We need a top-entry take-out robot for injection moulding machines of 150 to 200 tonnes. Our customers mould around the clock in warm, dusty halls. Every shot gives a part and a runner. In three-plate moulds the two lie in different gaps, the runner nearer the fixed platen. Both have to come out in the same mould opening and end up in different places. Think 300 robots a year, mid-priced: buyers pay for speed, but they do compare quotes.

It bolts to the top of the fixed platen with four M16 on 280 x 120 mm. It carries 5 kg on the part side, including the customer's tooling, and 0.5 kg of runner. Measured from the platen's top and the middle of the bolt pattern, it must pick parts down to 550 mm below and anywhere from 480 to 750 mm out. It must reach runners down to 650 mm below, with 120 mm of in-and-out movement of their own. Raised and empty, everything clears the platen by 90 mm. Then it goes at least 1,250 mm sideways, and the part gets turned from upright to face down. The take-out may hold the mould open for 2 s at most, and a whole cycle may last 10 s. A crane brings moulds in overhead, so nothing may stand more than 1,650 mm above the platen, and lower is better. Keep it under 250 kg.

You get single-phase 220 V, 2.5 kW at most, shop air at 6 bar, and EUROMAP 67 signals from the machine. It will work inside an interlocked fence. A stop, a power cut or lost air must never let an arm come down into the mould. Wear parts should be changeable with the robot still on the machine.

**Design reasoning**

## What the mould asks for

The part hand needs 550 + 90 = 640 mm of vertical stroke and the runner grip 740 mm. I give them 800 and 850 mm, so that other moulds fit too. Sideways I give 1,400 mm, and in and out 420 mm for the part and 150 mm for the runner.

Two seconds of open mould sets the lift speed. At 2.4 m/s and 20 m/s², 800 mm takes 0.8/2.4 + 2.4/20 = 0.45 s. Down and up, two 100 mm moves in and out at 1 m/s (0.4 s) and gripping (0.2 s) make about 1.5 s.

The worst load on the structure is the carriage at the far end of the traverse with the part arm fully out. I estimate 81 kg moving: carriage and crosswise beam 32.5, part arm 23, runner arm 20, payloads 5.5.

## Layout choices

| Choice | Alternative | Why it loses |
|---|---|---|
| Two arms on separate slides | One hand with two grippers | Part and runner lie in different gaps, so each mould would need its own hand |
| Two-stage telescopic arms | Single-stage arms | At 740 mm of stroke the belt clamp must stay above the drive at 760: 760 + 740 + 5 + 75 = 1,580 mm high. The telescopes stand 1,470 mm and give 850 |
| Fixed toothed belts, motors riding along | Ball screw on the traverse | At 25 mm lead it turns 1,500/25 = 60 times a second, and a slender screw 1.8 m long whips |
| Closed tube as traverse beam | Channel of the same plate | The offset arms twist the beam, and an open section is over a hundred times softer in free twist |
| Air cylinder for the wrist | Sixth servo | Only two positions are needed |

Both slides share one pair of rails and one belt on the crosswise beam. That saves a second beam, but the slides get in each other's way.

## Holding the arms out over the mould

The traverse beam is a 200 x 100 x 8 steel tube. It sits 65 mm behind the foot's middle and 60 mm toward its free end. Straight over the middle, the part hand would reach in to 480 mm only with tools up to 58 mm long, and only 1,192 mm of the traverse would lie beyond the pick. The lowered runner arm still clears the foot by nearly 40 mm.

With the carriage at the far end, its load stands about 660 mm beyond the last bolts: 800 N x 660³ / (3 x 210,000 x 7.6 million) = 0.05 mm of sag. The arms' twist of about 390 N m acts at the guide blocks, 760 mm out, and turns the tube by 390,000 x 760 / (80,000 x 17.6 million) = 0.0002 rad, or 0.17 mm at the part arm. The beam's rear bolts stand 77 mm behind the pedestal's column. There the twist pulls with 390 / 0.099 = 3.9 kN, which bends 200 mm of the 20 mm head plate with 3,900 x 77 x 6 / (200 x 20²) = 23 N/mm².

The crosswise beam is an aluminium extrusion, 60 x 120. The loaded part arm, 720 mm out, bends it by about 0.1 mm. These figures leave out joints and guides.

The foot sees about 1.4 kN m at rest, and braking with the traverse's full 1,410 N, about 0.64 m up, adds 0.9 kN m. Over a lever of 320 mm that is 7.2 kN on two M16 bolts, even without the robot's weight to help. The arms tip the foot crosswise as well, from the set-back beam with 390 - 800 x 0.065 = 338 N m, which adds 338 / 0.17 / 2 = 990 N to one of them.

## Telescope and doubling belt

The lift belt drives the middle stage. This carries two pulleys with a 10 mm belt, clamped to the slide on one run and to the final stage on the other, so the final stage moves twice as far. The final stage is a 32 x 40 x 4 tube. Fully out, the tool hangs 720 mm below the lower guide block. About 7 kg accelerated crosswise at 11 m/s² bends the tube by 77 x 720³ / (3 x 69,000 x 105,000) = 1.3 mm, so the arm needs a moment to settle.

## Force on each axis

All servo motors run at up to 3,000 rpm through 5:1 planetary reducers. Belt force is torque x 5 x 0.94 x 2π / belt travel per turn.

| Axis | Motor, pulley | Rated force | Need |
|---|---|---|---|
| Traverse | 750 W, 30 teeth | 470 N, 1.5 m/s | 81 kg at 5.8 m/s² |
| Part crosswise | 400 W, 24 teeth | 313 N | 28 kg at 11 m/s² |
| Runner crosswise | 200 W, 24 teeth | 157 N | 20.5 kg at 7.7 m/s² |
| Each lift | 400 W with brake, 24 teeth | 313 N, 1.2 m/s at the middle stage | Part arm: (4 + 2 x 10) kg x 9.81 = 235 N to hold |

Accelerating the part lift takes about 675 N, within the 940 N that the drive gives briefly. That peak also loads the reducer's shaft, whose bearings take 1,500 N. The pre-tension of both belt runs together must stay within the difference.

The wrist's 40 mm cylinder pulls 572 N on a 20 mm crank: 11.4 N m. At rest that holds 5 kg with its centre up to 230 mm from the pivot. While the lift starts upward at 20 m/s² it is only 11.4 / (5 x 29.8) = 0.077 m, or 25 mm beyond the tool plate's face. At 10 m/s² it is 115 mm, for 0.12 s more a stroke, so bulky loads need the gentler ramp. Face down the crank gives 628 N x 12 mm = 7.5 N m, but there the load hangs below the pivot. The runner grip's 20 mm cylinder pulls 118 N. Through slots at 14 degrees the jaws press with about 240 N at their tips, before friction.

## Stops, brakes and a parted belt

The carriage at full speed holds ½ x 81 x 1.5² = 91 J, and each end buffer is rated for 120 J. A drive still pushing with 1,410 N over the buffer's 22 mm adds 31 J, so the buffers must grow. The lifts have spring-applied brakes. When air fails, a sprung pin also locks each raised middle stage. Without power, the wrist and gripper valves stay where they are, as each has two coils. If a doubling belt parts, a dog on the final stage lands on a stop before the stage leaves its guides. Whether stop and screws survive that blow, 10 x 9.81 x 0.405 = 40 J on the part arm, has to be worked out.

## Pieces for 300 robots a year

| Pieces | Material | Process | What it asks of the shape |
|---|---|---|---|
| Pedestal | S235 | Laser-cut or sawn, welded | Beam bolt holes drilled after welding |
| Traverse beam | S235 tube | Sawn, milled | Both rail seats in one clamping, after the flange is welded on |
| Cabinet, hood, trays, covers | DC01, 1.5 and 2 mm | Laser-cut, bent | Inside radius of one thickness |
| Crosswise beam, middle stages | 6063-T6 | Own extrusions, sawn, milled | Thick walls where screws go; one section, turned end for end, serves both arms |
| Final stages | 6063-T6 tube | Sawn, milled | Threads in a 4 mm wall |
| Slides, drive plates, clamps, stops | 6061-T6 | Sawn or laser-cut, milled | Flat stock, few clampings |
| Idlers; pins | 6061-T6; 42CrMo4 | Turned | Pins in one clamping |
| Rod eye, link, wrist stop, yoke, jaws | C45, nickel-plated | Turned, laser-cut or milled | Jaw teeth and slots hardened |
| Crosswise beam's cap | ABS | Injection moulded | 3 mm wall, 1 degree of draft |

Motors, reducers, guides, belts, drag chains, cylinders, valves and switchgear are bought.

## Cables that travel with the arms

Four drag chains carry the cables and hoses: one on the traverse, one on the crosswise beam and one on each arm. In the chains the 9 mm motor cables bend at no less than 72 mm, eight diameters. A 25 mm conduit arches between the two slides. On the arms, the hoses enter the final stage through a slot and run down inside it.

## Building and servicing it

Weld and machine the pedestal and the beam, then fit rails, cabinet, carriage, crosswise beam and traverse belt. Each arm is built on the bench with its covers and run onto the crosswise rails from the tip. The crosswise belt, the remaining chains and the hood follow. All belts are open lengths held by clamps, so they change with the robot on the machine. The doubling belt's ends meet in one clamp for the same reason.

## Check against the brief

| Target | Verdict |
|---|---|
| 5 kg and 0.5 kg | Servo drives suffice; the wrist holds 5 kg at full lift ramp only close to the tool plate; guides and endurance to be tested |
| Part 550 mm below, 480 to 750 out | Met with tools up to 480 - 357 = 123 mm long: the tool plate reaches 620 below and 357 to 777 out |
| Runner 650 mm below | Met: 744 |
| Runner's own 120 mm | Missed at the inner end: 150 mm with the part arm well out, but with the part hand at 480 only 123, less the part tool's length, so short of 120 with any tool over 3 mm; is that enough for the buyer's moulds? |
| 90 mm clear when raised | Met: 106 under the runner jaws, with the part tool upright and reaching at most 90 below its pivot; tools over 38 mm long must turn face down beside the machine |
| 1,250 mm sideways; quarter turn | Met: 1,252 of the 1,400 mm stroke lies beyond a pick at the bolt pattern's middle; turn 90 degrees |
| 2 s take-out, 10 s cycle | About 1.5 s; cycle 1.5 + 2 x 1.2 sideways + about 1.5 to set both down = 5.4 s; to be tested |
| 1,650 mm high | Met: 1,470 |
| 250 kg | To be weighed: my sum of the parts is about 242, before the second belts and the parts that trap air and vacuum |
| 220 V, 2.5 kW | Motors total 2,150 W and don't all peak together; draw to be tested |
| 6 bar air, EUROMAP 67, M16 pattern | Air and bolt pattern met, regulator set to 5 bar; EUROMAP 67 connector fitted, signals to be tested |
| No arm falls on stop, power cut or lost air | Brakes and catches fitted for the arms; to be tested. Missed for the hands: lost air lets an upright tool swing face down and drops a part held by vacuum |
| Wear parts changed in place | Met for the belts; guides to be tested |
| Warm, dusty halls, around the clock | Not shown: the cabinet has a filtered fan and a door seal, but its heat and the life of the open guides and belts in dust must be worked out and tested |
| Part and runner set down apart | Met: each grip has its own valve, so the runner can drop anywhere along the traverse |
| Mid-priced | Not costed, so all parts must be priced before release; the cap's mould has only 300 pieces a year to pay for it |

Three weak spots must go. A parted doubling belt lets the final stage drop up to 405 mm on the part arm and 430 mm on the runner arm before the dog lands. Each arm needs a second such belt alongside, as one alone carries the load; the gap behind the middle stage must grow for it. A parted lift belt drops a whole arm that isn't on its catch, by up to 810 or 860 mm, so it needs a second one too. Lost air releases a part held by vacuum, slackens the runner jaws and lets an upright tool swing face down. Pilot-operated check valves with a hand vent for service must trap the air in both cylinders, and the ejector needs a check valve, a vacuum tank and, between tank and cups, a valve that lets the part go but stays put without power; how long they hold has to be tested.

Open points, not yet in the model that follows:

- Holding up release: twin belts, and trapped air and vacuum, with the room for them on slides and arms still to be worked out, and larger end buffers for the traverse.
- Also holding it up: the buyer's answer on runner travel, as the 120 mm is still missed with a tool on the part hand.

Also open: the two hands pass within about 10 mm of each other, and the sway of both lowered arms, guides included, must be worked out against that. Belts and arms are open, so the robot depends on its fence.

design.py (build123d, millimetres) builds the pieces and their assembly, and ends with product, the parts list, where each made piece names the folder of its shop programs. Its other words: bodies: what moves as one, the first standing still; joins: how the copies of a body hold; joints: a tree, each at 0 in the pose drawn; stops: copies that meet at the end of a range; loops: pins that close a linkage; couples: gears, screws, belts and cables; cables: drawn only; order: each copy with the way it comes from, and how far; show: about six seconds of the product at work; stands: false if it is held, hung or bolted down; mounted: what a wall, door or bench holds; slings: cloth or cord fast to two bodies; edge: stands at a table's edge; yearly: how many are made in a year; spec: the ratings, loads, sizes and flows of such a product; drives: what moves each axis; tools: tool points with their payload. Part 1 of 5:

FILE: design.py
"""Top-entry take-out robot: five servo axes, two telescopic arms, an air wrist and a sprue gripper.

x runs along the traverse beam toward its free end, y along the crosswise beam (the mould lies at -y), z up from the foot.
A pattern of holes is a list of places across its axis: (y, z) along X, (x, z) along Y, (x, y) along Z.
"""

import math
from contextlib import contextmanager
from functools import partial
from types import SimpleNamespace as Sizes

from build123d import *


def grid(firsts, seconds):
    return [(a, b) for a in firsts for b in seconds]


def pair(half, middle=0):
    return (middle - half, middle + half)


def square(half):
    return grid(pair(half), pair(half))


def row(middle, pitch, count):
    return [middle + pitch * (k - (count - 1) / 2) for k in range(count)]


def mid(span):
    return (span[0] + span[1]) / 2


# ---------------------------------------------------------------- standard sizes
PITCH = {3: 0.5, 4: 0.7, 5: 0.8, 6: 1, 8: 1.25, 10: 1.5, 12: 1.75}
CLEAR = {3: 3.4, 4: 4.5, 5: 5.5, 6: 6.6, 8: 9, 10: 11, 16: 17.5}
SINK = {3: 6, 4: 8, 5: 10, 6: 11, 8: 15}  # counterbores for ISO 4762
CAP_HEAD = {3: (5.5, 2.5), 4: (7, 3), 5: (8.5, 4), 6: (10, 5), 8: (13, 6), 10: (16, 8), 12: (18, 10)}  # across, key
BUTTON_HEAD = {3: (5.7, 1.65, 2), 4: (7.6, 2.2, 2.5), 5: (9.5, 2.75, 3), 6: (10.5, 3.3, 4)}  # across, high, key
SHEET, THICK_SHEET = 1.5, 2
CLINCH_HOLE, STANDOFF_HOLE, STANDOFF_H = 5.4, 4.2, 12
LEAD_IN, WASHER_T, SMALL_WASHER_T, NUT_H = 0.5, 1.6, 1, 4.7
DOWEL_SEAT = {4: 3.98, 6: 5.98, 8: 7.98}  # reamed, for ISO 2338 m6
DOWEL_SLIP = {4: 4.02, 8: 8.02}
GUIDE_20 = Sizes(rail=20, rail_h=17.5, waist=14.6, pitch=60, screw=5, hole=6, head=9.5, sink=8.5, h=30, gap=4.6, w=44, long=77.5, steel=50.5, along=36, across=32, deep=6)
GUIDE_15 = Sizes(rail=15, rail_h=15, waist=11, pitch=60, screw=4, hole=4.5, head=7.5, sink=5.3, h=28, gap=4.3, w=34, long=61.4, steel=39.4, along=26, across=26, deep=5)
GUIDE_MINI = Sizes(rail=15, rail_h=10, waist=12.6, pitch=40, screw=3, hole=3.5, head=6, sink=4.5, h=16, gap=4, w=32, long=42.1, steel=26.7, along=20, across=25, deep=4)
BEARING = Sizes(name="6900", bore=10, d=22, w=6, inner=13.8, outer=14.2, seat=21.99, journal=9.99)  # its turning outer ring sits in M7, the inner on g6
IDLER_BEARING = Sizes(name="6200", bore=10, d=30, w=9, inner=16.4, outer=16.8, seat=29.99, journal=9.99)
BUFFER_D, BUFFER_L, BUFFER_STUD = 20, 20, 10
END_BUFFER_D, END_BUFFER_L, END_BUFFER_Z = 40, 32, 451  # gives 22, and takes the 90 J of the carriage at full speed

OVERRUN = 5  # of every servo axis, from either end of its stroke to the buffer
TRAVERSE_RANGE, PRODUCT_RANGE, RUNNER_RANGE = [(start - OVERRUN, end + OVERRUN) for start, end in ((-120, 1280), (-355, 65), (-150, 0))]
PRODUCT_LIFT, RUNNER_LIFT = 800, 850  # at the tool; each stage gives half
WRIST_SWING = 90

# ---------------------------------------------------------------- pedestal and traverse beam
FOOT_L, FOOT_W, FOOT_T, FOOT_R = 360, 220, 20, 15
PLATEN_HOLES = grid(pair(140), pair(60))  # for M16 bolts into the fixed platen
EARTH_BOLT = (-163, -92)
COLUMN_L, COLUMN_W, COLUMN_WALL, COLUMN_R, COLUMN_VENT = 200, 100, 8, 20, 40
WEB_T, WEB_TOE = 15, 171
BEAM_SET = (60, 65)  # the beam's place on the pedestal, from the foot's middle: toward its free end, and back from the mould
HEAD_X, HEAD_Z = (-360, 588), (306, 326)
HEAD_LIP = (115, -62)  # half its width and its front edge; it covers the column, which stands out before the beam
HEAD_WINDOWS = grid([(-304, -242), (160, 308), (384, 532)], [(48, 108)])
BEAM_X, BEAM_W, BEAM_Z, BEAM_WALL, BEAM_R = (-450, 1528), 200, (326, 426), 8, 12  # the tube is pressed straight to 1 before its rail seats are milled
BEAM_BOLT_X, BEAM_BOLT_Y = (-342, -204, 122, 346, 570), (28, 127)  # from the foot's middle, clear of the webs
FIXTURE_HOLES = grid(row(520, 540, 4), pair(45))  # hold the beam on the mill, and drain it after washing
TRAVERSE_RAIL_Y, TRAVERSE_RAIL_Z, TRAVERSE_RAIL_X, TRAVERSE_RAIL_L = 75, 423, 580, 1800
FLANGE_T, FLANGE_Y, FLANGE_Z = 10, (-110, 110), (270, 480)
CABINET_BOLT_Y, CABINET_BOLT_Z = (-25, 90), (290, 460)
CABINET_BOLTS = grid(CABINET_BOLT_Y, CABINET_BOLT_Z)
CAP_DEPTH, CAP_GAP = 42, 0.3
CAP_SCREWS = grid([BEAM_X[1] - 12], pair(60))
TRAY_X, TRAY_L, TRAY_W, TRAY_Z = (-445, 480), 924, 122, 328  # two lengths behind the beam
TRAY_HOLES = grid(row(TRAY_L / 2, 400, 3), [372])
TRAY_SCREWS = [(start + x, z) for start in TRAY_X for x, z in TRAY_HOLES]
STOP_Y, STOP_L, STOP_W, STOP_H, STOP_SINK = 35, 40, 50, 50, 14
STOP_HOLES = grid(pair(10), pair(15))

# ---------------------------------------------------------------- cabinet
CABINET_X, CABINET_Y, CABINET_Z, CABINET_LIP = (-890, -460), (-48, 270), (150, 570), 40
CABINET_RETURN, DOOR_INSET, DOOR_RIM, DOOR_EDGE = 18, 21, 12, -469
GASKET_W, GASKET_T, GASKET_GAP, GASKET_X, GASKET_Z = 8, 4.3, 3, (-882, -470), (177, 543)  # squeezed to the gap
DOOR_FACE = CABINET_Y[0] - GASKET_GAP - SHEET
HINGE_L, HINGE_T, HINGE_R, HINGE_Z = 40, 3, 4.5, pair(145, mid(CABINET_Z))
HINGE_AT = (CABINET_X[1] - 4, DOOR_FACE - HINGE_R)
HINGE_DOOR_X, HINGE_WALL_Y, HINGE_PITCH = -490, -28, 24
HANDLE_AT, HANDLE_CUT, HANDLE_DEEP = (-848, 405), (18, 84), 12
LOCK_UP, LOCK_D, LOCK_SQUARE, LOCK_TURN = 31, 10, 6, 90
CAM_REACH, CAM_W, CAM_T, CAM_SEAT = 34, 12, 3, -HANDLE_DEEP - 0.1
GEAR_Y, GEAR_T, GEAR_GAP, GEAR_SHANK = 254.5, 6, 8, 9  # the plate's front face
GEAR_PLATE = (388, 336)
GEAR_BOLTS = grid(pair(184, mid(CABINET_X)), pair(158, mid(CABINET_Z)))
GEAR = {  # wide, high, deep; places on the gear plate; grams; as sold
    "Servo drive": ((42, 150, 150), grid(row(-735, 52, 5), [440]), 900,
                    "AC servo drive 220 V, to 750 W, 5.5 A rated, 16.5 A peak, DC link terminals, brake chopper, dynamic brake, brake output, two-channel safe torque off"),
    "Motion controller": ((60, 150, 120), [(-572, 440)], 700, "five-axis take-out robot controller 24 V 15 W"),
    "Braking resistor": ((30, 130, 40), [(-518, 440)], 300, "braking resistor 50 ohm 150 W, aluminium case"),
    "Breaker": ((36, 72, 70), [(-845, 275)], 220, "circuit breaker, 2 poles, C16"),
    "Mains filter": ((50, 72, 45), [(-798, 275)], 300, "mains filter 250 V 16 A"),
    "Contactor": ((45, 72, 85), [(-746, 275)], 360, "contactor 18 A with mirror contact, coil 24 V DC"),
    "Power supply": ((97, 72, 110), [(-670, 275)], 600, "switching power supply 220 V to 24 V 6.5 A"),
    "Safety relay": ((22.5, 99, 120), grid(row(-593.5, 25, 2), [275]), 210,
                     "safety relay 24 V, PL e, two cross-checked channels, monitored reset and feedback, two contacts at once and two after 0.5 s"),
}
GEAR_TAB = 6  # a unit's screws stand so far beyond its ends
BOARD_L, BOARD_W, BOARD_T = 130, 70, 1.6
BOARD_HOLES = grid(row(0, BOARD_L / 2 - 5, 3), pair(BOARD_W / 2 - 5))
RELAY_BOARD_AT, PLUGGED = (-530, 275), 15  # a lead leaves its plug so far above the board
RELAY_PLUGS = {"supply": (45, 28), "controller": (57, -6), "safety relays": (-57, 12), "machine": (30, -28), "contactor": (-42, 28), "brakes": (-16.5, 28), "torque off": (-57, -12),
               "valves": (-44, -28)}
IO_PLUGS = {"bus": (42, -28), "multicore": (-30, -27), "lamp": (-42, 28), "pressure switch": (-16, 28), "traverse switch": (16, 28)}
FAN_AT, INLET_AT, FAN, FAN_T, FAN_HOLES = (50, 480), (205, 220), 80, 25, 35.75  # the fan draws in low and blows out high
FILTER, FILTER_T, VENT_D = 92, 10, 76
PANEL_HOLE, PANEL_THREAD = 22.3, 22
PANEL = {"Mains inlet": (20, 200), "Main switch": (20, 290), "Fence socket": (20, 365), "Pendant socket": (75, 310), "Air inlet": (75, 385), "Stop button": (130, 310)}
MACHINE_SOCKET_AT, MACHINE_SOCKET_CUT, MACHINE_SOCKET_HOLES = (90, 220), (48, 76), grid(pair(21), pair(46))  # EUROMAP 67
REGULATOR_AT, REGULATOR_HOLES = (195, 440), grid(pair(14), [0])
CABLE_PORT, PORT_SIZE = (188, 358), (64, 48)
RIB_W, RIB_T = 30, 8  # two bars inside the wall take the four bolts' pull to floor and roof
EARTH_STUD_AT, DOOR_STUD_AT = (-15, 250), (-510, 250)

BELT_W, BELT_T, BELT_SQUEEZE, BELT_MID = 20, 2, 0.3, 14  # HTD 5M, drawn without its teeth
IDLER_D, IDLER_BORE, IDLER_L, IDLER_COLLAR, SPIGOT_L, COLLAR_D = 60, 26, 22, 3, 3, 13.5  # 60 is the least that the back of a steel-cord 5M belt may run on
PIN_SHORT = 0.3  # a pin ends so far inside its last bearing, so that the washer clamps the inner rings
# frame, pilot, bolt circle, screws to the plate and to the motor, shaft and its length, key, reducer length; pulley; idlers' places; plate
DRIVE_60 = Sizes(frame=60, pilot=50, circle=70, screw=5, motor_screw=4, shaft=14, shaft_l=30, key=5, long=100, teeth=24, over=37, rim=42, hub=27, idler=(50.5, 38), plate=12, name="60")
DRIVE_80 = Sizes(frame=80, pilot=70, circle=90, screw=6, motor_screw=5, shaft=19, shaft_l=35, key=6, long=120, teeth=30, over=46.6, rim=51, hub=35, idler=(55.3, 28), plate=15, name="80")
RATIO, EFFICIENCY, BELT_PITCH = 5, 0.94, 5
MOTORS = {  # drive size, length, brake's length, rated N m, grams
    "Motor 750 W": (DRIVE_80, 140, 0, 2.39, 2700),
    "Motor 400 W": (DRIVE_60, 138, 0, 1.27, 1300),
    "Motor 200 W": (DRIVE_60, 105, 0, 0.64, 900),
    "Brake motor 400 W": (DRIVE_60, 168, 34, 1.27, 1750),
}
MOTOR_FLANGE, ENCODER_L, PLUG_H, PILOT_L = 8, 22, 14, 3
SHAFT_END, KEY_H, PULLEY_HUB, SET_SCREW_Z = 23, 2, -6.5, -2.5
HUB_SCREW_X, HUB_SCREW_Z, HUB_SCREW_SEAT = 4.5, 14, 6  # beyond the motor shaft's radius; from the motor's flange; from the slit
DRIVE_PLATE_HALF, DRIVE_PLATE_BACK = 62, 42
ANCHOR_L, ANCHOR_W, ANCHOR_T, CLAMP_L, CLAMP_T = 66, 36, 6, 40, 10
GROOVE_W, GROOVE_DEPTH = 3.2, 2.2  # for the teeth of an HTD 5M belt
CLAMP_SCREWS = grid((8, 32), pair(14))
TAKE_UP, JACK_TAP, RAMP_L, RAMP_TOE = 12, 22, 17, 0.8
ANCHOR_SCREWS = grid([54], pair(9))  # in the middle of their slots
POST_W, POST_NECK, POST_BOLT_Z = 34, 17, 25  # from the belt's teeth
POST_BOLTS, BELT_FOOT_L, BELT_FOOT_BOLTS = (9, 51), 48, (8, 40)
POST_ANCHOR_SCREWS = [(x + TAKE_UP / 2, y) for x, y in ANCHOR_SCREWS]
LUG_L, LUG_W, LUG_H, LUG_SCREW, LUG_SINK, LUG_AXIS = 20, 30, 22, 10, 8, 16
SENSOR, SENSOR_L, SENSOR_SCREW = 18, 28, 5.5
FLAG_W, FLAG_H, FLAG_SCREWS = 14, 25, (-20, -35)

# ---------------------------------------------------------------- carriage and hood
CARRIAGE_X, CARRIAGE_Y, CARRIAGE_Z = (-245, 153.5), (-98.5, 110), (453, 473)
BELT_WAY_Y, IDLER_POCKET = (-32, -8), ((-70, 110), (-32, 40))  # under the plate
STRIKER_L, STRIKER_W, STRIKER_H, STRIKER_SCREW = 30, 34, 23, 9
TRAVERSE_BLOCKS = grid((-130, 112), pair(TRAVERSE_RAIL_Y))
TRAVERSE_PULLEY = (20, 35)
TRAVERSE_FACE = CARRIAGE_Z[1] - DRIVE_80.plate
TRAVERSE_BELT_Y = TRAVERSE_PULLEY[1] - DRIVE_80.idler[1] - IDLER_D / 2  # its back
TRAVERSE_BELT_X = (-395, 1462)  # where its clamps begin
SENSOR_GAP, TRAVERSE_SENSOR_Y = 2, -47
TRAVERSE_FLAGS = grid((30, 120, 1453), [-42])  # over-travel, over the mould, over-travel
TRAVERSE_SENSOR_Z = BEAM_Z[1] + FLAG_H + SENSOR_GAP + SENSOR / 2
HOOD_X, HOOD_Y, HOOD_Z = (-100, 155), (-100, 240), (454, 752)
HOOD_RIDGE_X, HOOD_EAVE_Z, LID_SKIRT = 79, 660, 29
HOOD_FRONT_SCREWS, HOOD_END_SCREWS = grid((-82, 34), [mid(CARRIAGE_Z)]), grid((-72, 100), [mid(CARRIAGE_Z)])
LID_SIDE_SCREWS, LID_END_SCREW = [(47, 735)], [(79, 642)]
LAMP_AT, PRESSURE_SWITCH_AT, BUZZER_AT, BUZZER_D, PANEL_SWITCH = (-51, 564), (6, 566), (81, 567), 8, 30
HOOD_WALL_SCREWS = grid([HOOD_X[0] + 14], (-30, 30))
IO_BOARD_AT, HOOD_PORT = (150, 660), (188, 527)
SHELF_X, SHELF_SCREWS = (50, 150), grid((68, 140), [100])
TEE_AT, TEE_H, TEE_HALF, TEE_BRANCH, TEE_SCREWS = (75, 200), 14, 22, 18, grid(pair(7), [0])  # on that shelf, for the pressure switch

# ---------------------------------------------------------------- crosswise beam
CROSS_X, CROSS_Y, CROSS_Z = (-240, -180), (-960, 100), (485, 605)
CROSS_RAIL_Z, CROSS_RAIL_Y, CROSS_RAIL_L = pair(42, mid(CROSS_Z)), -482, 910
SHOULDER_H, SHOULDER_W = 2.5, 5  # left standing under each rail when the face is milled
ROOT_SCREWS = grid(pair(13, mid(CROSS_X)), (-80, 0, 80))
ROOT_PINS, ROOT_PIN_Z = grid([mid(CROSS_X)], pair(40)), 479  # square the beam to the carriage
BRACKET_Y, BRACKET_H, BRACKET_W, BRACKET_T = (14, 98), 100, 50, 10
BRACKET_SCREWS, BRACKET_FEET = grid((34, 78), [555]), grid([-148], (28, 75))
CROSS_PULLEY_X, CROSS_FACE = -245, 637
CROSS_BELT_X = CROSS_PULLEY_X + DRIVE_60.idler[1] + IDLER_D / 2
CROSS_BELT_Y = (-889, 16)
CROSS_STOP_Z = 551
CROSS_FLAG_Z, CROSS_FLAG_Y = 528, (-800, -9)
NOSE_X, NOSE_Y, NOSE_Z, NOSE_WALL, NOSE_DRAFT = (-243.5, -174), (-998, -938), (480, 610), 3, 1
NOSE_SCREWS = grid([-949], pair(35, mid(CROSS_Z)))
CROSS_TRAY_Y, CROSS_TRAY_W, CROSS_TRAY_Z = (-860, 100), 118, 498
TRAY_NECK_Y, TRAY_NECK_W = -75, 58  # narrower where it comes up to the cabinet
CROSS_TRAY_SCREWS = grid(row(mid(CROSS_TRAY_Y), 300, 4), [560])

# ---------------------------------------------------------------- slides and arms
# In an arm, v is measured along y from its guide rail toward its drive; side says which way that is.
SLIDE_X, SLIDE_Z = (CROSS_X[1] + GUIDE_15.h, -140), (478, 742)
PRODUCT = Sizes(name="Product", side=-1, y=-467, stroke=PRODUCT_LIFT // 2, slide=(-610, -368), blocks=(-535, -400), pulley=-438, motor="Motor 400 W", lug=-489,
                lift_blocks=(545, 698), middle_top=1457, final_top=1250, top_pulley=1220, shoe=1, chain=(56, 30), chain_x=-35, chain_r=61, chain_top=1278, chain_drop=0, hose_dip=34,
                chain_end=1070, carrier=(995, 1155), capped=True)
RUNNER = Sizes(name="Runner", side=1, y=-258, stroke=RUNNER_LIFT // 2, slide=(-278, -18), blocks=(-246, -75), pulley=-80, motor="Motor 200 W", lug=-120,
               lift_blocks=(545, 673), middle_top=1404, final_top=1460, top_pulley=1372.5, shoe=-1, chain=(36, 26), chain_x=-45, chain_r=49, chain_top=1212, chain_drop=39, hose_dip=16,
               chain_end=1090, carrier=(1006, 1210), capped=False)
ARMS = (PRODUCT, RUNNER)
LUG_REACH = LUG_L + BUFFER_L
TIP_STOP_Y, ROOT_STOP_Y = PRODUCT.lug + PRODUCT_RANGE[0] - LUG_REACH, RUNNER.lug + RUNNER_RANGE[1] + LUG_REACH
CROSS_PLATE_SCREWS = pair(40)
MIDDLE_X, MIDDLE_HALF, MIDDLE_BOTTOM = (SLIDE_X[1] + GUIDE_15.h, -67), 22, 404
MIDDLE_WALL, MIDDLE_LIP = 6, 3
ARM_X, FINAL_W, FINAL_D, FINAL_WALL, FINAL_BOTTOM = -88, 32, 40, 4, 388
LIFT_RAIL_Z, LIFT_RAIL_L = 821, 650
BRIDGE_W, BRIDGE_SCREW, BRIDGE_PLAY, LIFT_STRIKER_T = 34, 12.5, 0.5, 10  # the strikers and drop stops stand astride their rails
DROP_STOP_Z, DOG_L, DOG_T, DOG_SINK, DOG_SCREWS, DOG_BUFFERS = (780, 795), 26, 15, 7, [(0, -6), *grid(pair(8), [7])], pair(11)
FINAL_RAIL_Z, FINAL_RAIL_L, FINAL_BLOCKS = 830, 740, (500, 740)  # inside the middle stage
LIFT_Z, LIFT_FACE, LIFT_V = 680, ARM_X - BELT_MID, MIDDLE_HALF + ANCHOR_T + BELT_T + IDLER_D / 2 + DRIVE_60.idler[1]
LIFT_FOOT, LIFT_INNER_V, IDLER_TAP = 20, 33, 16
LIFT_FEET = grid((45, 80), pair(DRIVE_PLATE_HALF - LIFT_FOOT / 2))
COVER_SCREW_X, COVER_SCREW_Z = LIFT_FACE - DRIVE_60.plate / 2, (-50, -22, 22, 50)
CHAIN_ARM_T, CHAIN_ARM_H, CHAIN_ARM_SCREWS = 15, 20, (-131, -112)
LIFT_CLAMP_IN, STAGE_CAP_T = 70, 6
BOTTOM_CLAMP_Z = MIDDLE_BOTTOM + LIFT_CLAMP_IN
STAGE_CAP_SCREWS = [(-109, 19), (-73, 19), (-109, 11)]
DOUBLER_X, DOUBLER_W, DOUBLER_BOTTOM, DOUBLER_V = -126, 10, 430, 0.4
SHOE_L, SHOE_W, SHOE_T, SHOE_SCREWS, SHOE_TRAVEL = (-12, 68), 25, 6, (37, 56), 5  # carries the upper pulley, and tensions its belt
DOUBLER_COLLAR = MIDDLE_X[0] - SHOE_T - DOUBLER_X - BEARING.w
RUN_V = DRIVE_80.over / 2 + DOUBLER_V  # the teeth of each run
GRIP_L, GRIP_T, GRIP_SCREW, GRIP_BOLT, KEEPER_T, KEEPER_TEETH = 72, 13, 8.5, 14, 4, 14
GRIP_SCREWS = grid(pair(GRIP_SCREW, DOUBLER_X), row(0, 2 * GRIP_BOLT, 3))
FIXED_GRIP_Z, MOVING_GRIP_Z = 514, 1130
GRIP_V = RUN_V + BELT_T
CATCH_V, CATCH_Z, CATCH_HOLE, CATCH_SCREWS = (58, 70), 452, 10.5, (528, 552)
HOME_Z, HOME_GAP = BOTTOM_CLAMP_Z - 4, 1  # the switch is set by its thread to the back of the belt clamp
HOME_REACH = CATCH_V[1] - MIDDLE_HALF - ANCHOR_T - BELT_T - CLAMP_T - HOME_GAP
CARRIER_SCREW_X, CARRIER_FLANGE = -96, 22
FOOT_SCREWS_Z, HOSE_OUT_Z, HOSE_IN_Z = (397, 411), 441, 1000
COVER_Y, COVER_X, COVER_Z, COVER_STEP_Z, COVER_SPACER = -628.5, (-131, -24, 15), (474, 832), 741, 20
VACUUM_SWITCHES, SWITCH_DEEP = grid([-537], (770, 810)), 26
BROW_SCREW_X, BROW_SPACER = -14, 23  # the product cover's third support
PILLAR_AT, PILLAR_L = (RUNNER.y + 52, 565), 90  # and the runner cover's
RUNNER_COVER_X, RUNNER_COVER_Z = SLIDE_X[1] + PILLAR_L + SHEET, (478, 665)
BOX_X, BOX_Y, BOX_Z, BOX_BEVEL = (-358, -154), (-590, -490), (728, 835), (68, 33)
VALVE_SHELF_T = 8
VALVE_SHELF_SCREWS = grid([mid(SLIDE_X)], (-578, -530))
BOX_SCREWS = grid((-275, -175), [SLIDE_Z[1] + VALVE_SHELF_T / 2])
VALVES_AT, EJECTOR_AT = (-243, -552), (-180, -565)
VALVE_HOLES, EJECTOR_HOLES = grid(pair(37), [0]), grid([0], pair(14))
HOSE_BRACKET_SCREWS = grid([-228], (672, 725))
CONDUIT_D, CLIP_AXIS, CLIP_L, CLIP_FLOOR = 25, 19, 14, 4
SHELF_CLIP_AT, ARM_CLIP_X = (-310, -499), -85

# ---------------------------------------------------------------- drag chains: wide and high, place across, centre line (corners with their radii)
CHAIN_PITCH, CHAIN_WALL, CHAIN_END_L, CHAIN_FLOOR, CHAIN_SCREW = 25, 1.5, 30, 5, 9
WIDE_CHAIN = PRODUCT.chain
TRAVERSE_CHAIN_Y, CROSS_CHAIN_X = 188, -322
TRAVERSE_CHAIN = [(115, 525), (200, 525, 600), (400, 503, 900), (890, 497, 72), (890, 349.5, 72), (500, 349.5)]
CROSS_CHAIN = [(-552, 770), (-625, 770, 200), (-848, 722, 135), (-848, 519.5, 85), (-540, 519.5)]
LIFT_CHAIN_START, CHAIN_SHELF_Z = SLIDE_Z[1] - 5, TRAVERSE_CHAIN[0][1] - WIDE_CHAIN[1] / 2 - CHAIN_FLOOR

# ---------------------------------------------------------------- wrist and gripper, about the final stage's middle
ARM_FOOT, ARM_FOOT_Z, TANG_L = 54, (373, FINAL_BOTTOM), 32
WRIST_CYLINDER = Sizes(bore=40, stroke=35, side=52, long=79, holes=19, hole=5.2, rod=12, out=9, stud=16, thread=10, pitch=1.25)
WRIST_SPARE = 2  # of that stroke, with the tool upright: the stop bolts end the swing, not the piston
GRIP_CYLINDER = Sizes(bore=20, stroke=25, side=36, long=62, holes=11, hole=4.2, rod=10, out=2, stud=7, thread=6, pitch=1)
PORT_IN, ELBOW_H, ELBOW_REACH = 9, 11, 19
CATCH = Sizes(bore=16, spring=20, d=20, long=72, nose=16, rod=8, out=24, stroke=15, port=8, groove=12.5, switch=28)  # its port is in the rod's cover: the air draws the rod in
FORK_Z, FORK_SIDE, FORK_SLOT, FORK_ROOF = (166, ARM_FOOT_Z[0] - WRIST_CYLINDER.long), 50, 31, 240
PIVOT, CRANK = (12, 180), (-20, 12)  # the crank pin from the pivot
EYE_PIN_Z, EYE_BORE, EYE_D, EYE_SLOT, PIN_ACCESS = 249, 25, 24.95, 17, 8  # the eye is a crosshead, greased, and takes the link's side thrust
LINK_T, LINK_W, PLAY = 10, 14, 0.2
LINK_L = round(math.dist((0, EYE_PIN_Z), (PIVOT[0] + CRANK[0], PIVOT[1] + CRANK[1])), 2)
BUSH_L, BUSH_FLANGE_D, BUSH_FLANGE_T, WRIST_PLAY = 9.5, 15, 1, 0.08
FLIP_W, FLIP_Z = FORK_SLOT - 2 * BUSH_FLANGE_T - WRIST_PLAY, (-20, 24)
FLIP_FACE, FLIP_BACK, FLIP_SLOT, TOOL_PLATE, TOOL_PLATE_T = -42, 10, 38, 58, 10
TOOL_SCREWS, TOOL_PINS = grid([0], pair(12)), grid(pair(7), [0])
STOP_HEAD, UPRIGHT_STOP_Y, LEVEL_STOP_Z = 5, -19.5, 149
WRIST_STOP_Y, WRIST_STOP_Z, WRIST_STOP_T, WRIST_STOP_LEG = (FORK_SIDE / 2, 44), (142, 288), 20, 6  # behind the fork
WRIST_STOP_SCREWS = grid([0], (250, 278))
COUPLING_X, COUPLING_W, COUPLING_Z, COUPLING_L = row(74, 20, 4), 36, 345, 32
COUPLING_SCREWS = grid(pair(8), [mid(ARM_FOOT_Z)])
BAR_HALF, BAR_Y, BAR_Z, BAR_SLOT, NECK_Z = 26, (-40, 55), (345, ARM_FOOT_Z[0]), 2, 286
NECK_SCREWS = grid([0], pair(11))
GRIPPER_Z, GRIPPER_SLOT, GRIPPER_ROOF = (139, NECK_Z - GRIP_CYLINDER.long), 20, 212
JAW_PIVOT_Z, JAW_CAM, JAW_SLOT_ANGLE, JAW_T, JAW_L, JAW_BORE = 147, 42, 14, 6, 41, 6.1
GRIPPER_TAPS, BAR_TAPS = grid(pair(9), (JAW_PIVOT_Z, 180, 207)), grid(pair(10), [BAR_Z[0] + 7])  # for the user's sprue switch and nipper
JAW_TEETH, JAW_PITCH, JAW_TOOTH = 7, 3, 1.5
DOWELS = {"Eye pin": (6, 22), "Crank pin": (6, 28), "Pivot pin": (8, FORK_SIDE), "Yoke pin": (6, 18), "Jaw pin": (6, 35), "Tool pin": (4, 12), "Root pin": (8, 30)}
AIR_BAR = 5

# ================================================================ features
ALONG = {"X": Vector(1, 0, 0), "Y": Vector(0, 1, 0), "Z": Vector(0, 0, 1)}
CUT = Mode.SUBTRACT


def spot(axis, place, at):
    a, b = place
    return Vector({"X": (at, a, b), "Y": (a, at, b), "Z": (a, b, at)}[axis])


def across(axis, at):
    return {"X": Plane.YZ.offset(at), "Y": Plane.XZ.offset(-at), "Z": Plane.XY.offset(at)}[axis]


def line_through(corners, closed=True):
    """Straights through the corners; a corner with a third number is rounded to that radius."""
    points, turns = [Vector(*c[:2]) for c in corners], []
    for k, (corner, here) in enumerate(zip(corners, points)):
        if len(corner) < 3 or not corner[2]:
            turns.append([here])
            continue
        back, on = (points[k - 1] - here).normalized(), (points[(k + 1) % len(points)] - here).normalized()
        half, radius = math.acos(back.dot(on)) / 2, corner[2]
        turns.append([here + back * radius / math.tan(half), here + (back + on).normalized() * (radius / math.sin(half) - radius), here + on * radius / math.tan(half)])
    edges = []
    for turn, following in zip(turns, turns[1:] + [turns[0] if closed else None]):
        if len(turn) == 3:
            edges.append(Edge.make_three_point_arc(*turn))
        if following and (turn[-1] - following[0]).length > 1e-6:
            edges.append(Edge.make_line(turn[-1], following[0]))
    return Wire(edges)


def oblong(first, second, radius=0):
    return [(first[0], second[0], radius), (first[1], second[0], radius), (first[1], second[1], radius), (first[0], second[1], radius)]


def octagon(side, corner):
    a, b = side / 2, side / 2 - corner
    return [(a, -b), (a, b), (b, a), (-b, a), (-a, b), (-a, -b), (-b, -a), (b, -a)]


def hexagon(flats):
    return [(flats / math.sqrt(3) * math.cos(k * math.pi / 3), flats / math.sqrt(3) * math.sin(k * math.pi / 3)) for k in range(6)]


def prism(axis, corners, span, mode=Mode.ADD):
    """An outline, extruded along the axis over the span."""
    extrude(across(axis, min(span)) * Face(line_through(corners)), amount=abs(span[1] - span[0]), dir=ALONG[axis], mode=mode)


def block(x, y, z, mode=Mode.ADD):
    prism("Z", oblong(x, y), z, mode)


def rounds(axis, places, d, span, mode=Mode.ADD):
    add([Solid.make_cylinder(d / 2, abs(span[1] - span[0]), Plane(spot(axis, p, min(span)), z_dir=ALONG[axis])) for p in places], mode=mode)


def holes(axis, places, d, span):
    rounds(axis, places, d, span, CUT)


def inward(span, depth):
    return (span[0], span[0] + math.copysign(depth, span[1] - span[0]))


def counterbores(axis, places, screw, span, depth=None):
    """Clearance holes with room for the head at the span's first end."""
    holes(axis, places, CLEAR[screw], span)
    holes(axis, places, SINK[screw], inward(span, depth or screw + 0.5))


def blind_taps(axis, places, screw, face, depth, pitch=None):
    """Threads from the face, as deep as the signed depth, with the tap drill's run beyond."""
    pitch = pitch or PITCH[screw]
    holes(axis, places, screw, (face, face + depth))
    holes(axis, places, screw - pitch, (face, face + depth + math.copysign(3 * pitch, depth)))


def lead_in(axis, places, d, face, way):
    add([Solid.make_cone(d / 2 + LEAD_IN, d / 2, LEAD_IN, Plane(spot(axis, p, face), z_dir=ALONG[axis] * way)) for p in places], mode=CUT)


def turned(profile, mode=Mode.ADD):
    """A profile of (radius, z), revolved about z."""
    revolve(Plane.XZ * Face(line_through(profile)), Axis.Z, mode=mode)


def folded(axis, path, span, t=SHEET):
    """Sheet with one face along the path and the metal on its left, bent at each corner to an inside radius of one thickness."""
    points = [Vector(*p) for p in path]
    lefts = [Vector(-(b - a).Y, (b - a).X).normalized() for a, b in zip(points, points[1:])]
    near, far = [], []
    for k, p in enumerate(points):
        before, after = lefts[max(k - 1, 0)], lefts[min(k, len(lefts) - 1)]
        q, turn = p + (before + after) * t / (1 + before.dot(after)), before.cross(after).Z
        near.append((p.X, p.Y, 0 if abs(turn) < 1e-9 else 2 * t if turn > 0 else t))
        far.append((q.X, q.Y, 0 if abs(turn) < 1e-9 else t if turn > 0 else 2 * t))
    prism(axis, near + far[::-1], span)


def around(place, first, second, radius=0):
    return oblong(pair(first / 2, place[0]), pair(second / 2, place[1]), radius)


def shifted(places, by):
    return [(a + by[0], b + by[1]) for a, b in places]


def rail_holes(guide, middle, length):
    return row(middle, guide.pitch, int((length - 12) // guide.pitch) + 1)


def block_holes(guide, places, lying=True):
    """The screws of guide blocks, whose rail runs along the pattern's first direction if lying."""
    first, second = (guide.along, guide.across) if lying else (guide.across, guide.along)
    return [p for place in places for p in shifted(grid(pair(first / 2), pair(second / 2)), place)]


def flange_holes(size):
    return square(round(size.circle / math.sqrt(8), 2))


def idler_places(size):
    return grid(pair(size.idler[0]), [size.idler[1]])


def drive_seat(size, at=(0, 0), face=0, way=1, blind=False):
    """A drive's holes in a plate: the pulley stands on the side of the face that way points to, and way turns the pattern over."""
    back, idlers = face - way * size.plate, shifted([(x, way * y) for x, y in idler_places(size)], at)
    holes("Z", [at], size.pilot, (face + way * 5, back))
    lead_in("Z", [at], size.pilot, back, way)
    counterbores("Z", shifted(flange_holes(size), at), size.screw, (face + way * 5, back), 5 + size.screw + 0.5)
    if blind:
        blind_taps("Z", idlers, 6, face, -way * IDLER_TAP)
    else:
        holes("Z", idlers, 6, (face, back))
    holes("Z", idlers, BEARING.bore, (face, face - way * (SPIGOT_L + 0.5)))


def in_arm(arm, places, index=1):
    """Places with v turned into the arm's own y."""
    return [(p[0], arm.side * p[1], *p[2:]) if index else (arm.side * p[0], *p[1:]) for p in places]


def arm_y(arm, v):
    return arm.y + arm.side * v


def hand_frame(arm):
    return Pos(ARM_X, arm_y(arm, -FINAL_D / 2), 0)


def v_span(arm, a, b):
    return (arm.side * a, arm.side * b)


# ---------------------------------------------------------------- places that two pieces share
TRAVERSE_RAIL_SCREWS = grid(rail_holes(GUIDE_20, TRAVERSE_RAIL_X, TRAVERSE_RAIL_L), pair(TRAVERSE_RAIL_Y))
CROSS_RAIL_SCREWS = grid(rail_holes(GUIDE_15, CROSS_RAIL_Y, CROSS_RAIL_L), CROSS_RAIL_Z)
LIFT_RAIL_SCREWS = grid([0], rail_holes(GUIDE_15, LIFT_RAIL_Z, LIFT_RAIL_L))
FINAL_RAIL_SCREWS = grid([ARM_X], rail_holes(GUIDE_MINI, FINAL_RAIL_Z, FINAL_RAIL_L))
FINAL_BLOCK_SCREWS = block_holes(GUIDE_MINI, grid([ARM_X], FINAL_BLOCKS), lying=False)
HEAD_BOLTS = grid(BEAM_BOLT_X, BEAM_BOLT_Y)
BEAM_BOLTS = shifted(HEAD_BOLTS, (-BEAM_SET[0], -BEAM_SET[1]))
BELT_BOLTS = ([-x for x in BELT_FOOT_BOLTS], POST_BOLTS)  # at the fixed end and at the tensioned one
TRAVERSE_POST_SCREWS = grid([end + x for end, xs in zip(TRAVERSE_BELT_X, BELT_BOLTS) for x in xs], [TRAVERSE_BELT_Y - BELT_T + POST_BOLT_Z])
CROSS_POST_SCREWS = grid([CROSS_BELT_X + BELT_T - POST_BOLT_Z], [end + y for end, ys in zip(CROSS_BELT_Y, BELT_BOLTS) for y in ys])
STRIKER_X = (CARRIAGE_X[0] + STRIKER_L / 2, HOOD_X[1] - STRIKER_L / 2)
STRIKER_SCREWS = grid(STRIKER_X, pair(STRIKER_SCREW, STOP_Y))
STOP_X = (CARRIAGE_X[0] + TRAVERSE_RANGE[0] - END_BUFFER_L - STOP_L / 2, HOOD_X[1] + TRAVERSE_RANGE[1] + END_BUFFER_L + STOP_L / 2)
STOP_SCREWS = [p for x in STOP_X for p in shifted(STOP_HOLES, (x, STOP_Y))]
TRAVERSE_FLAG_SCREWS = [(x + s, y) for x, y in TRAVERSE_FLAGS for s in FLAG_SCREWS]
HINGE_SCREW_Z = [z for middle in HINGE_Z for z in pair(HINGE_PITCH / 2, middle)]
DOOR_HINGE_SCREWS, WALL_HINGE_SCREWS = grid([HINGE_DOOR_X], HINGE_SCREW_Z), grid([HINGE_WALL_Y], HINGE_SCREW_Z)
FAN_SCREWS, INLET_SCREWS = shifted(square(FAN_HOLES), FAN_AT), shifted(square(FAN_HOLES), INLET_AT)
MACHINE_SOCKET_SCREWS, REGULATOR_SCREWS = shifted(MACHINE_SOCKET_HOLES, MACHINE_SOCKET_AT), shifted(REGULATOR_HOLES, REGULATOR_AT)
DROP_STOP_SCREWS = grid(pair(BRIDGE_SCREW, ARM_X), [mid(DROP_STOP_Z)])
CROSS_FLAG_SCREWS = grid([y + s for y in CROSS_FLAG_Y for s in FLAG_SCREWS], [CROSS_FLAG_Z])
CROSS_STOP_SCREWS = grid((TIP_STOP_Y, ROOT_STOP_Y), pair(LUG_SCREW, CROSS_STOP_Z))
STAGE_STOP_Z = pair(LIFT_RAIL_L / 2 + BUFFER_L + LUG_L / 2, LIFT_RAIL_Z)
STAGE_STOP_SCREWS = grid(pair(LUG_SCREW), STAGE_STOP_Z)
SLIDE_SENSOR_AT = (CROSS_X[1] + FLAG_H + SENSOR_GAP + SENSOR / 2, CROSS_FLAG_Z + 6)
GEAR_SCREWS = [(x, z + end) for (_, high, _), places, _, _ in GEAR.values() for x, z in places for end in pair(high / 2 + GEAR_TAB)]
TRAVERSE_ENDS = (TRAVERSE_CHAIN[0][0] + CHAIN_END_L / 2, TRAVERSE_CHAIN[-1][0] + CHAIN_END_L)
CROSS_ENDS = (CROSS_CHAIN[0][0] - CHAIN_END_L / 2, CROSS_CHAIN[-1][0] - CHAIN_END_L)
TRAVERSE_END_SCREWS = [grid([x], pair(CHAIN_SCREW, TRAVERSE_CHAIN_Y)) for x in TRAVERSE_ENDS]
CROSS_END_SCREWS = [grid(pair(CHAIN_SCREW, CROSS_CHAIN_X), [y]) for y in CROSS_ENDS]
VALVE_SCREWS = shifted(VALVE_HOLES, VALVES_AT) + shifted(EJECTOR_HOLES, EJECTOR_AT)
RELAY_BOARD_SCREWS = shifted([(b, a) for a, b in BOARD_HOLES], RELAY_BOARD_AT)
PRODUCT_COVER_SCREWS = grid([COVER_SCREW_X], [LIFT_Z + z for z in COVER_SCREW_Z[::3]])
RUNNER_COVER_SCREWS = grid([COVER_SCREW_X], [LIFT_Z + z for z in COVER_SCREW_Z[:2]])
SHELF_TOP = SLIDE_Z[1] + VALVE_SHELF_T
CHAIN_ARM_Z = SLIDE_Z[1] + CHAIN_ARM_H / 2
LIFT_OUTER_V = LIFT_V + DRIVE_PLATE_BACK


def chain_legs(arm):
    """v of the moving and of the fixed leg of an arm's chain."""
    moving = -FINAL_D + CHAIN_FLOOR + arm.chain[1] / 2
    return moving, moving + 2 * arm.chain_r


def chain_arm_v(arm):
    inner = chain_legs(arm)[1] + arm.chain[1] / 2 + CHAIN_FLOOR
    return inner, inner + CHAIN_ARM_T


def lift_chain(arm):
    moving, fixed = chain_legs(arm)
    return in_arm(arm, [(fixed, LIFT_CHAIN_START - arm.chain_drop), (fixed, arm.chain_top, arm.chain_r), (moving, arm.chain_top, arm.chain_r), (moving, arm.chain_end - CHAIN_END_L)], 0)


def lift_belt_ends(arm):
    return (BOTTOM_CLAMP_Z, arm.middle_top - LIFT_CLAMP_IN)


def lift_anchor_screws(arm):
    low, high = lift_belt_ends(arm)
    return [(ARM_X + b, z) for a, b in ANCHOR_SCREWS for z in (low - a, high + a)]


def lift_strikers(arm):
    """z of the middles of the slide's two strikers; the buffers' tips lie at the rail's ends."""
    low, high = pair(LIFT_RAIL_L / 2, LIFT_RAIL_Z)
    return low + OVERRUN + LIFT_STRIKER_T / 2, high - arm.stroke - OVERRUN - LIFT_STRIKER_T / 2


def dog_z(arm):
    return DROP_STOP_Z[1] + arm.stroke + OVERRUN + BUFFER_L + DOG_L / 2


def dog_screws(arm):
    return shifted(DOG_SCREWS, (ARM_X, dog_z(arm)))


def shoe_screws(arm):
    return grid([arm.side * DOUBLER_V], [arm.top_pulley + arm.shoe * s for s in SHOE_SCREWS])


def carrier_screws(arm):
    return grid([CARRIER_SCREW_X], row(mid(arm.carrier), 60, 3))


# ================================================================ pedestal, about the foot's middle, and traverse beam
def make_foot_plate():
    with BuildPart() as foot:
        with BuildSketch():
            RectangleRounded(FOOT_L, FOOT_W, FOOT_R)
            Circle(COLUMN_VENT / 2, mode=CUT)
        extrude(amount=FOOT_T)
        holes("Z", PLATEN_HOLES, CLEAR[16], (0, FOOT_T))
        holes("Z", [EARTH_BOLT], 12, (0, FOOT_T))
    return foot.part


def make_column():
    with BuildPart() as column:
        with BuildSketch(Plane.XY.offset(FOOT_T)):
            RectangleRounded(COLUMN_L, COLUMN_W, COLUMN_R)
            RectangleRounded(COLUMN_L - 2 * COLUMN_WALL, COLUMN_W - 2 * COLUMN_WALL, COLUMN_R - COLUMN_WALL, mode=CUT)
        extrude(amount=HEAD_Z[0] - FOOT_T)
    return column.part


def make_long_web():
    root, throat, chin, tip = COLUMN_L / 2, (WEB_TOE + 2, 187, 70), (538, 234, 70), 574
    with BuildPart() as web:
        prism("Y", [(root, FOOT_T), (WEB_TOE, FOOT_T), throat, chin, (tip, HEAD_Z[0]), (root, HEAD_Z[0])], pair(WEB_T / 2))
    return web.part


def make_short_web():
    root, throat, tip = -COLUMN_L / 2, (-178, 215, 150), -211
    with BuildPart() as web:
        prism("Y", [(root, FOOT_T), (root, HEAD_Z[0]), (tip, HEAD_Z[0]), throat, (-WEB_TOE, FOOT_T)], pair(WEB_T / 2))
    return web.part


def make_head_plate():
    (left, right), (front, back), (half, lip) = HEAD_X, pair(BEAM_W / 2, BEAM_SET[1]), HEAD_LIP
    with BuildPart() as head:
        prism("Z", [(left, front, 3), (-half, front, 8), (-half, lip, 3), (half, lip, 3), (half, front, 8), (right, front, 3), (right, back, 3), (left, back, 3)], HEAD_Z)
        prism("Z", around((0, 0), COLUMN_L - 50, COLUMN_W - 50, 15), HEAD_Z, CUT)
        for window in HEAD_WINDOWS:
            prism("Z", oblong(*window, 12), HEAD_Z, CUT)
        holes("Z", HEAD_BOLTS, CLEAR[10], HEAD_Z)
    return head.part


def make_traverse_beam():
    top, bottom = (BEAM_Z[1] - BEAM_WALL, BEAM_Z[1]), (BEAM_Z[0], BEAM_Z[0] + BEAM_WALL)
    shoulder = TRAVERSE_RAIL_Y - GUIDE_20.rail / 2
    with BuildPart() as beam:
        with BuildSketch(across("X", BEAM_X[0])):
            with Locations((0, mid(BEAM_Z))):
                RectangleRounded(BEAM_W, BEAM_Z[1] - BEAM_Z[0], BEAM_R)
                RectangleRounded(BEAM_W - 2 * BEAM_WALL, top[0] - bottom[1], BEAM_R - BEAM_WALL, mode=CUT)
        extrude(amount=BEAM_X[1] - BEAM_X[0])
        block(BEAM_X, (-BEAM_W / 2, -shoulder), (TRAVERSE_RAIL_Z, BEAM_Z[1]), CUT)  # the front rail lies against its shoulder
        block(BEAM_X, (shoulder - 1, BEAM_W / 2), (TRAVERSE_RAIL_Z, BEAM_Z[1]), CUT)
        holes("Z", TRAVERSE_RAIL_SCREWS, 5, top)
        holes("Z", STOP_SCREWS + TRAVERSE_POST_SCREWS, 8, top)
        holes("Z", TRAVERSE_FLAG_SCREWS, 4, top)
        holes("Z", BEAM_BOLTS, 10, bottom)
        holes("Z", CAP_SCREWS, 4, bottom)
        holes("Z", FIXTURE_HOLES, CLEAR[6], BEAM_Z)
        holes("Y", TRAY_SCREWS, 5, (BEAM_W / 2 - BEAM_WALL, BEAM_W / 2))
    return beam.part


def make_end_flange():
    thick = (BEAM_X[0] - FLANGE_T, BEAM_X[0])
    with BuildPart() as flange:
        prism("X", oblong(FLANGE_Y, FLANGE_Z, 10), thick)
        holes("X", CABINET_BOLTS, 8, thick)
    return flange.part


def make_traverse_cap():
    face = BEAM_X[1] + 2 * SHEET + CAP_GAP
    rim, half, under = face - CAP_DEPTH, BEAM_W / 2 + SHEET + CAP_GAP, BEAM_Z[0] - SHEET
    with BuildPart() as cap:
        folded("Z", [(rim, -half), (face, -half), (face, half), (rim, half)], (under + 2 * SHEET, BEAM_Z[1]))
        folded("Y", [(rim, under), (face, under), (face, BEAM_Z[1])], pair(half - 3 * SHEET))
        holes("Z", CAP_SCREWS, CLEAR[4], (under, BEAM_Z[0]))
    return cap.part


def make_traverse_tray():
    near, far = BEAM_W / 2, BEAM_W / 2 + TRAY_W
    with BuildPart() as tray:
        folded("X", [(near, TRAY_Z + 56), (near, TRAY_Z), (far, TRAY_Z), (far, TRAY_Z + 32)], (0, TRAY_L))
        holes("Y", TRAY_HOLES, CLEAR[5], (near, near + SHEET))
        holes("Z", shifted(TRAVERSE_END_SCREWS[1], (-TRAY_X[1], 0)), CLEAR[4], (TRAY_Z, TRAY_Z + SHEET))
    return tray.part


def make_traverse_stop():
    with BuildPart() as stop:
        block(pair(STOP_L / 2), pair(STOP_W / 2), (0, STOP_H))
        counterbores("Z", STOP_HOLES, 8, (STOP_H, 0), STOP_SINK)
        holes("X", [(0, END_BUFFER_Z - BEAM_Z[1])], 8, pair(STOP_L / 2))
    return stop.part


def make_buffer_striker():
    """Under either end of the carriage plate: with it, it meets the whole face of the buffer."""
    with BuildPart() as striker:
        block(pair(STRIKER_L / 2), pair(STRIKER_W / 2), (-STRIKER_H, 0))
        counterbores("Z", grid([0], pair(STRIKER_SCREW)), 6, (-STRIKER_H, 0))
    return striker.part


# ================================================================ cabinet
def make_cabinet_shell():
    (left, right), (front, back) = CABINET_X, CABINET_Y
    left_wall, right_wall = (left, left + SHEET), (right - SHEET, right)
    with BuildPart() as shell:
        folded("Z", [(right - CABINET_RETURN, front), (right, front), (right, back), (left, back), (left, front), (left + CABINET_RETURN, front)], CABINET_Z)
        holes("X", CABINET_BOLTS, CLEAR[8], right_wall)
        holes("X", WALL_HINGE_SCREWS, CLEAR[5], right_wall)
        prism("X", around(CABLE_PORT, *PORT_SIZE, 10), right_wall, CUT)
        holes("Y", GEAR_BOLTS, CLEAR[6], (back - SHEET, back))
        holes("X", [FAN_AT, INLET_AT], VENT_D, left_wall)
        holes("X", [EARTH_STUD_AT], 5, left_wall)
        holes("X", FAN_SCREWS + REGULATOR_SCREWS, CLEAR[4], left_wall)
        holes("X", INLET_SCREWS + MACHINE_SOCKET_SCREWS, CLINCH_HOLE, left_wall)
        holes("X", PANEL.values(), PANEL_HOLE, left_wall)
        prism("X", around(MACHINE_SOCKET_AT, *MACHINE_SOCKET_CUT, 3), left_wall, CUT)
    return shell.part


def make_cabinet_rib():
    thick = (CABINET_X[1] - SHEET - RIB_T, CABINET_X[1] - SHEET)
    with BuildPart() as rib:
        block(thick, pair(RIB_W / 2), (CABINET_Z[0] + 5, CABINET_Z[1] - 5))
        holes("X", grid([0], CABINET_BOLT_Z), CLEAR[8], thick)
        holes("X", shifted(WALL_HINGE_SCREWS, (-CABINET_BOLT_Y[0], 0)), 5, thick)  # the front one carries the hinges
    return rib.part


def make_cabinet_end():
    """The floor, and turned over the roof: welded between the shell's walls, its lip between their returns."""
    (front, back), wide = CABINET_Y, CABINET_X[1] - CABINET_X[0]
    half, bend = wide / 2 - SHEET, front + 2 * SHEET
    with BuildPart() as end:
        folded("X", [(front, CABINET_LIP), (front, 0), (front + 20, 0)], pair(wide / 2 - CABINET_RETURN))
        prism("Z", [(-half, bend), (half, bend), (half, back - SHEET, SHEET), (-half, back - SHEET, SHEET)], (0, SHEET))
    return end.part


def make_cabinet_door():
    rim, thick = CABINET_X[0] - 2 * SHEET, (DOOR_FACE, DOOR_FACE + SHEET)
    with BuildPart() as door:
        folded("Z", [(rim, DOOR_FACE + DOOR_RIM), (rim, DOOR_FACE), (DOOR_EDGE, DOOR_FACE)], (CABINET_Z[0] + DOOR_INSET, CABINET_Z[1] - DOOR_INSET))
        holes("Y", DOOR_HINGE_SCREWS, CLINCH_HOLE, thick)
        holes("Y", [DOOR_STUD_AT], 5, thick)  # for a flush earth stud
        prism("Y", around(HANDLE_AT, *HANDLE_CUT, 2), thick, CUT)
    return door.part


def make_gear_plate():
    thick = (GEAR_Y, GEAR_Y + GEAR_T)
    with BuildPart() as plate:
        prism("Y", around((mid(CABINET_X), mid(CABINET_Z)), *GEAR_PLATE, 5), thick)
        holes("Y", GEAR_BOLTS, GEAR_SHANK, thick)
        holes("Y", GEAR_SCREWS, 4, thick)
        holes("Y", RELAY_BOARD_SCREWS, STANDOFF_HOLE, thick)
    return plate.part


def bare_board():
    with BuildPart() as board:
        with BuildSketch():
            Rectangle(BOARD_L, BOARD_W)
            with Locations(*BOARD_HOLES):
                Circle(1.6, mode=CUT)
        extrude(amount=BOARD_T)
    return board.part


def make_relay_board():
    return bare_board()


def make_carriage_board():
    return bare_board()

# ================================================================ carriage, hood and crosswise beam
def make_carriage_plate():
    bottom, top = CARRIAGE_Z
    with BuildPart() as plate:
        prism("Z", oblong(CARRIAGE_X, CARRIAGE_Y, 3), CARRIAGE_Z)
        block(CARRIAGE_X, BELT_WAY_Y, (bottom, TRAVERSE_FACE), CUT)
        prism("Z", oblong(*IDLER_POCKET, 12), (bottom, TRAVERSE_FACE), CUT)
        drive_seat(DRIVE_80, TRAVERSE_PULLEY, TRAVERSE_FACE, -1)
        counterbores("Z", block_holes(GUIDE_20, TRAVERSE_BLOCKS), 5, (top, bottom))
        counterbores("Z", ROOT_SCREWS, 8, (bottom, top), 12)
        holes("Z", ROOT_PINS, DOWEL_SEAT[8], CARRIAGE_Z)
        holes("Z", BRACKET_FEET, 8, CARRIAGE_Z)
        holes("Z", STRIKER_SCREWS, 6, CARRIAGE_Z)
        holes("Z", HOOD_WALL_SCREWS + SHELF_SCREWS, 5, CARRIAGE_Z)
        blind_taps("Y", HOOD_FRONT_SCREWS, 4, CARRIAGE_Y[0], 8)
        blind_taps("X", HOOD_END_SCREWS, 4, CARRIAGE_X[1], -8)
        blind_taps("X", grid(pair(SENSOR_SCREW, TRAVERSE_SENSOR_Y), [TRAVERSE_SENSOR_Z]), 3, CARRIAGE_X[1], -9)
    return plate.part


def make_hood():
    (left, right), (front, back), (bottom, top) = HOOD_X, HOOD_Y, HOOD_Z
    end_wall, under_lid, eave = (right - SHEET, right), top - 2 * SHEET, HOOD_EAVE_Z - 5
    side = [(left, bottom), (right - 10, bottom), (right - 10, eave), (right - 2 * SHEET, eave), (HOOD_RIDGE_X - 2, under_lid), (left, under_lid)]
    with BuildPart() as hood:
        folded("Z", [(right - 10, front), (right, front), (right, back), (right - 10, back)], (bottom, eave))
        for wall in ((front, front + SHEET), (back - SHEET, back)):
            prism("Y", side, wall)
            holes("Y", LID_SIDE_SCREWS, CLINCH_HOLE, wall)
        prism("X", [(112, bottom), (back, bottom), (back, 488), (back - 8, 488), (112, 475)], HOOD_X, CUT)  # raised over the chain
        prism("X", around((TRAVERSE_CHAIN_Y + 1, 530), 72, 48, 2), end_wall, CUT)
        prism("X", around((TRAVERSE_SENSOR_Y, bottom), SENSOR_L + 4, 52), end_wall, CUT)
        block(end_wall, BELT_WAY_Y, (bottom, TRAVERSE_FACE), CUT)
        prism("X", around(PRESSURE_SWITCH_AT, PANEL_SWITCH - 3, PANEL_SWITCH - 3), end_wall, CUT)
        holes("X", [LAMP_AT], PANEL_HOLE, end_wall)
        holes("X", [BUZZER_AT], BUZZER_D, end_wall)
        holes("X", HOOD_END_SCREWS, CLEAR[4], end_wall)
        holes("X", LID_END_SCREW, CLINCH_HOLE, end_wall)
        holes("Y", HOOD_FRONT_SCREWS, CLEAR[4], (front, front + SHEET))
    return hood.part


def make_hood_wall():
    """Closes the hood toward the crosswise beam, and carries the board."""
    left, floor = HOOD_X[0], CARRIAGE_Z[1]
    thick = (left, left + THICK_SHEET)
    with BuildPart() as wall:
        folded("Y", [(left, floor + 20), (left, floor), (left + 24, floor)], pair(45), THICK_SHEET)
        block(thick, (HOOD_Y[0] + 2, HOOD_Y[1] - 2), (floor + 14, HOOD_Z[1] - 2 * SHEET))
        holes("Z", HOOD_WALL_SCREWS, CLEAR[5], (floor, floor + THICK_SHEET))
        prism("X", around(HOOD_PORT, *PORT_SIZE, 10), thick, CUT)
        holes("X", shifted(BOARD_HOLES, IO_BOARD_AT), STANDOFF_HOLE, thick)
    return wall.part


def lid_line():
    left, right = HOOD_X[0] - SHEET - 0.5, HOOD_X[1] + SHEET
    return [(right, HOOD_EAVE_Z - LID_SKIRT), (right, HOOD_EAVE_Z), (HOOD_RIDGE_X, HOOD_Z[1]), (left, HOOD_Z[1]), (left, HOOD_Z[1] - LID_SKIRT)]


def make_lid():
    with BuildPart() as lid:
        folded("Y", lid_line(), HOOD_Y)
        holes("X", LID_END_SCREW, CLEAR[4], (HOOD_X[1], HOOD_X[1] + SHEET))
    return lid.part


def make_lid_cheek():
    toe, *corners, heel = lid_line()
    with BuildPart() as cheek:
        prism("Y", [toe, *[(*c, 2 * SHEET) for c in corners], heel, (HOOD_RIDGE_X - 18, heel[1])], (0, SHEET))
        holes("Y", LID_SIDE_SCREWS, CLEAR[4], (0, SHEET))
    return cheek.part


def make_chain_shelf():
    """Carries the traverse chain's moving end."""
    floor, top = CARRIAGE_Z[1], CHAIN_SHELF_Z - THICK_SHEET
    with BuildPart() as shelf:
        folded("X", [(88, floor), (116, floor), (116, top), (222, top)], SHELF_X, THICK_SHEET)
        holes("Z", SHELF_SCREWS, CLEAR[5], (floor, floor + THICK_SHEET))
        holes("Z", TRAVERSE_END_SCREWS[0] + shifted(TEE_SCREWS, TEE_AT), CLEAR[4], (top, top + THICK_SHEET))
    return shelf.part


def make_riser():
    thick = (CARRIAGE_Z[1], CROSS_Z[0])
    with BuildPart() as riser:
        block(CROSS_X, pair(97), thick)
        holes("Z", ROOT_SCREWS + ROOT_PINS, CLEAR[8], thick)
    return riser.part


def make_root_bracket():
    face, floor = CROSS_X[1], CARRIAGE_Z[1]
    with BuildPart() as bracket:
        block((face, face + BRACKET_T), BRACKET_Y, (floor, floor + BRACKET_H))
        block((face, face + BRACKET_W), BRACKET_Y, (floor, floor + BRACKET_T))
        holes("X", BRACKET_SCREWS, CLEAR[8], (face, face + BRACKET_T))
        holes("Z", BRACKET_FEET, CLEAR[8], (floor, floor + BRACKET_T))
    return bracket.part
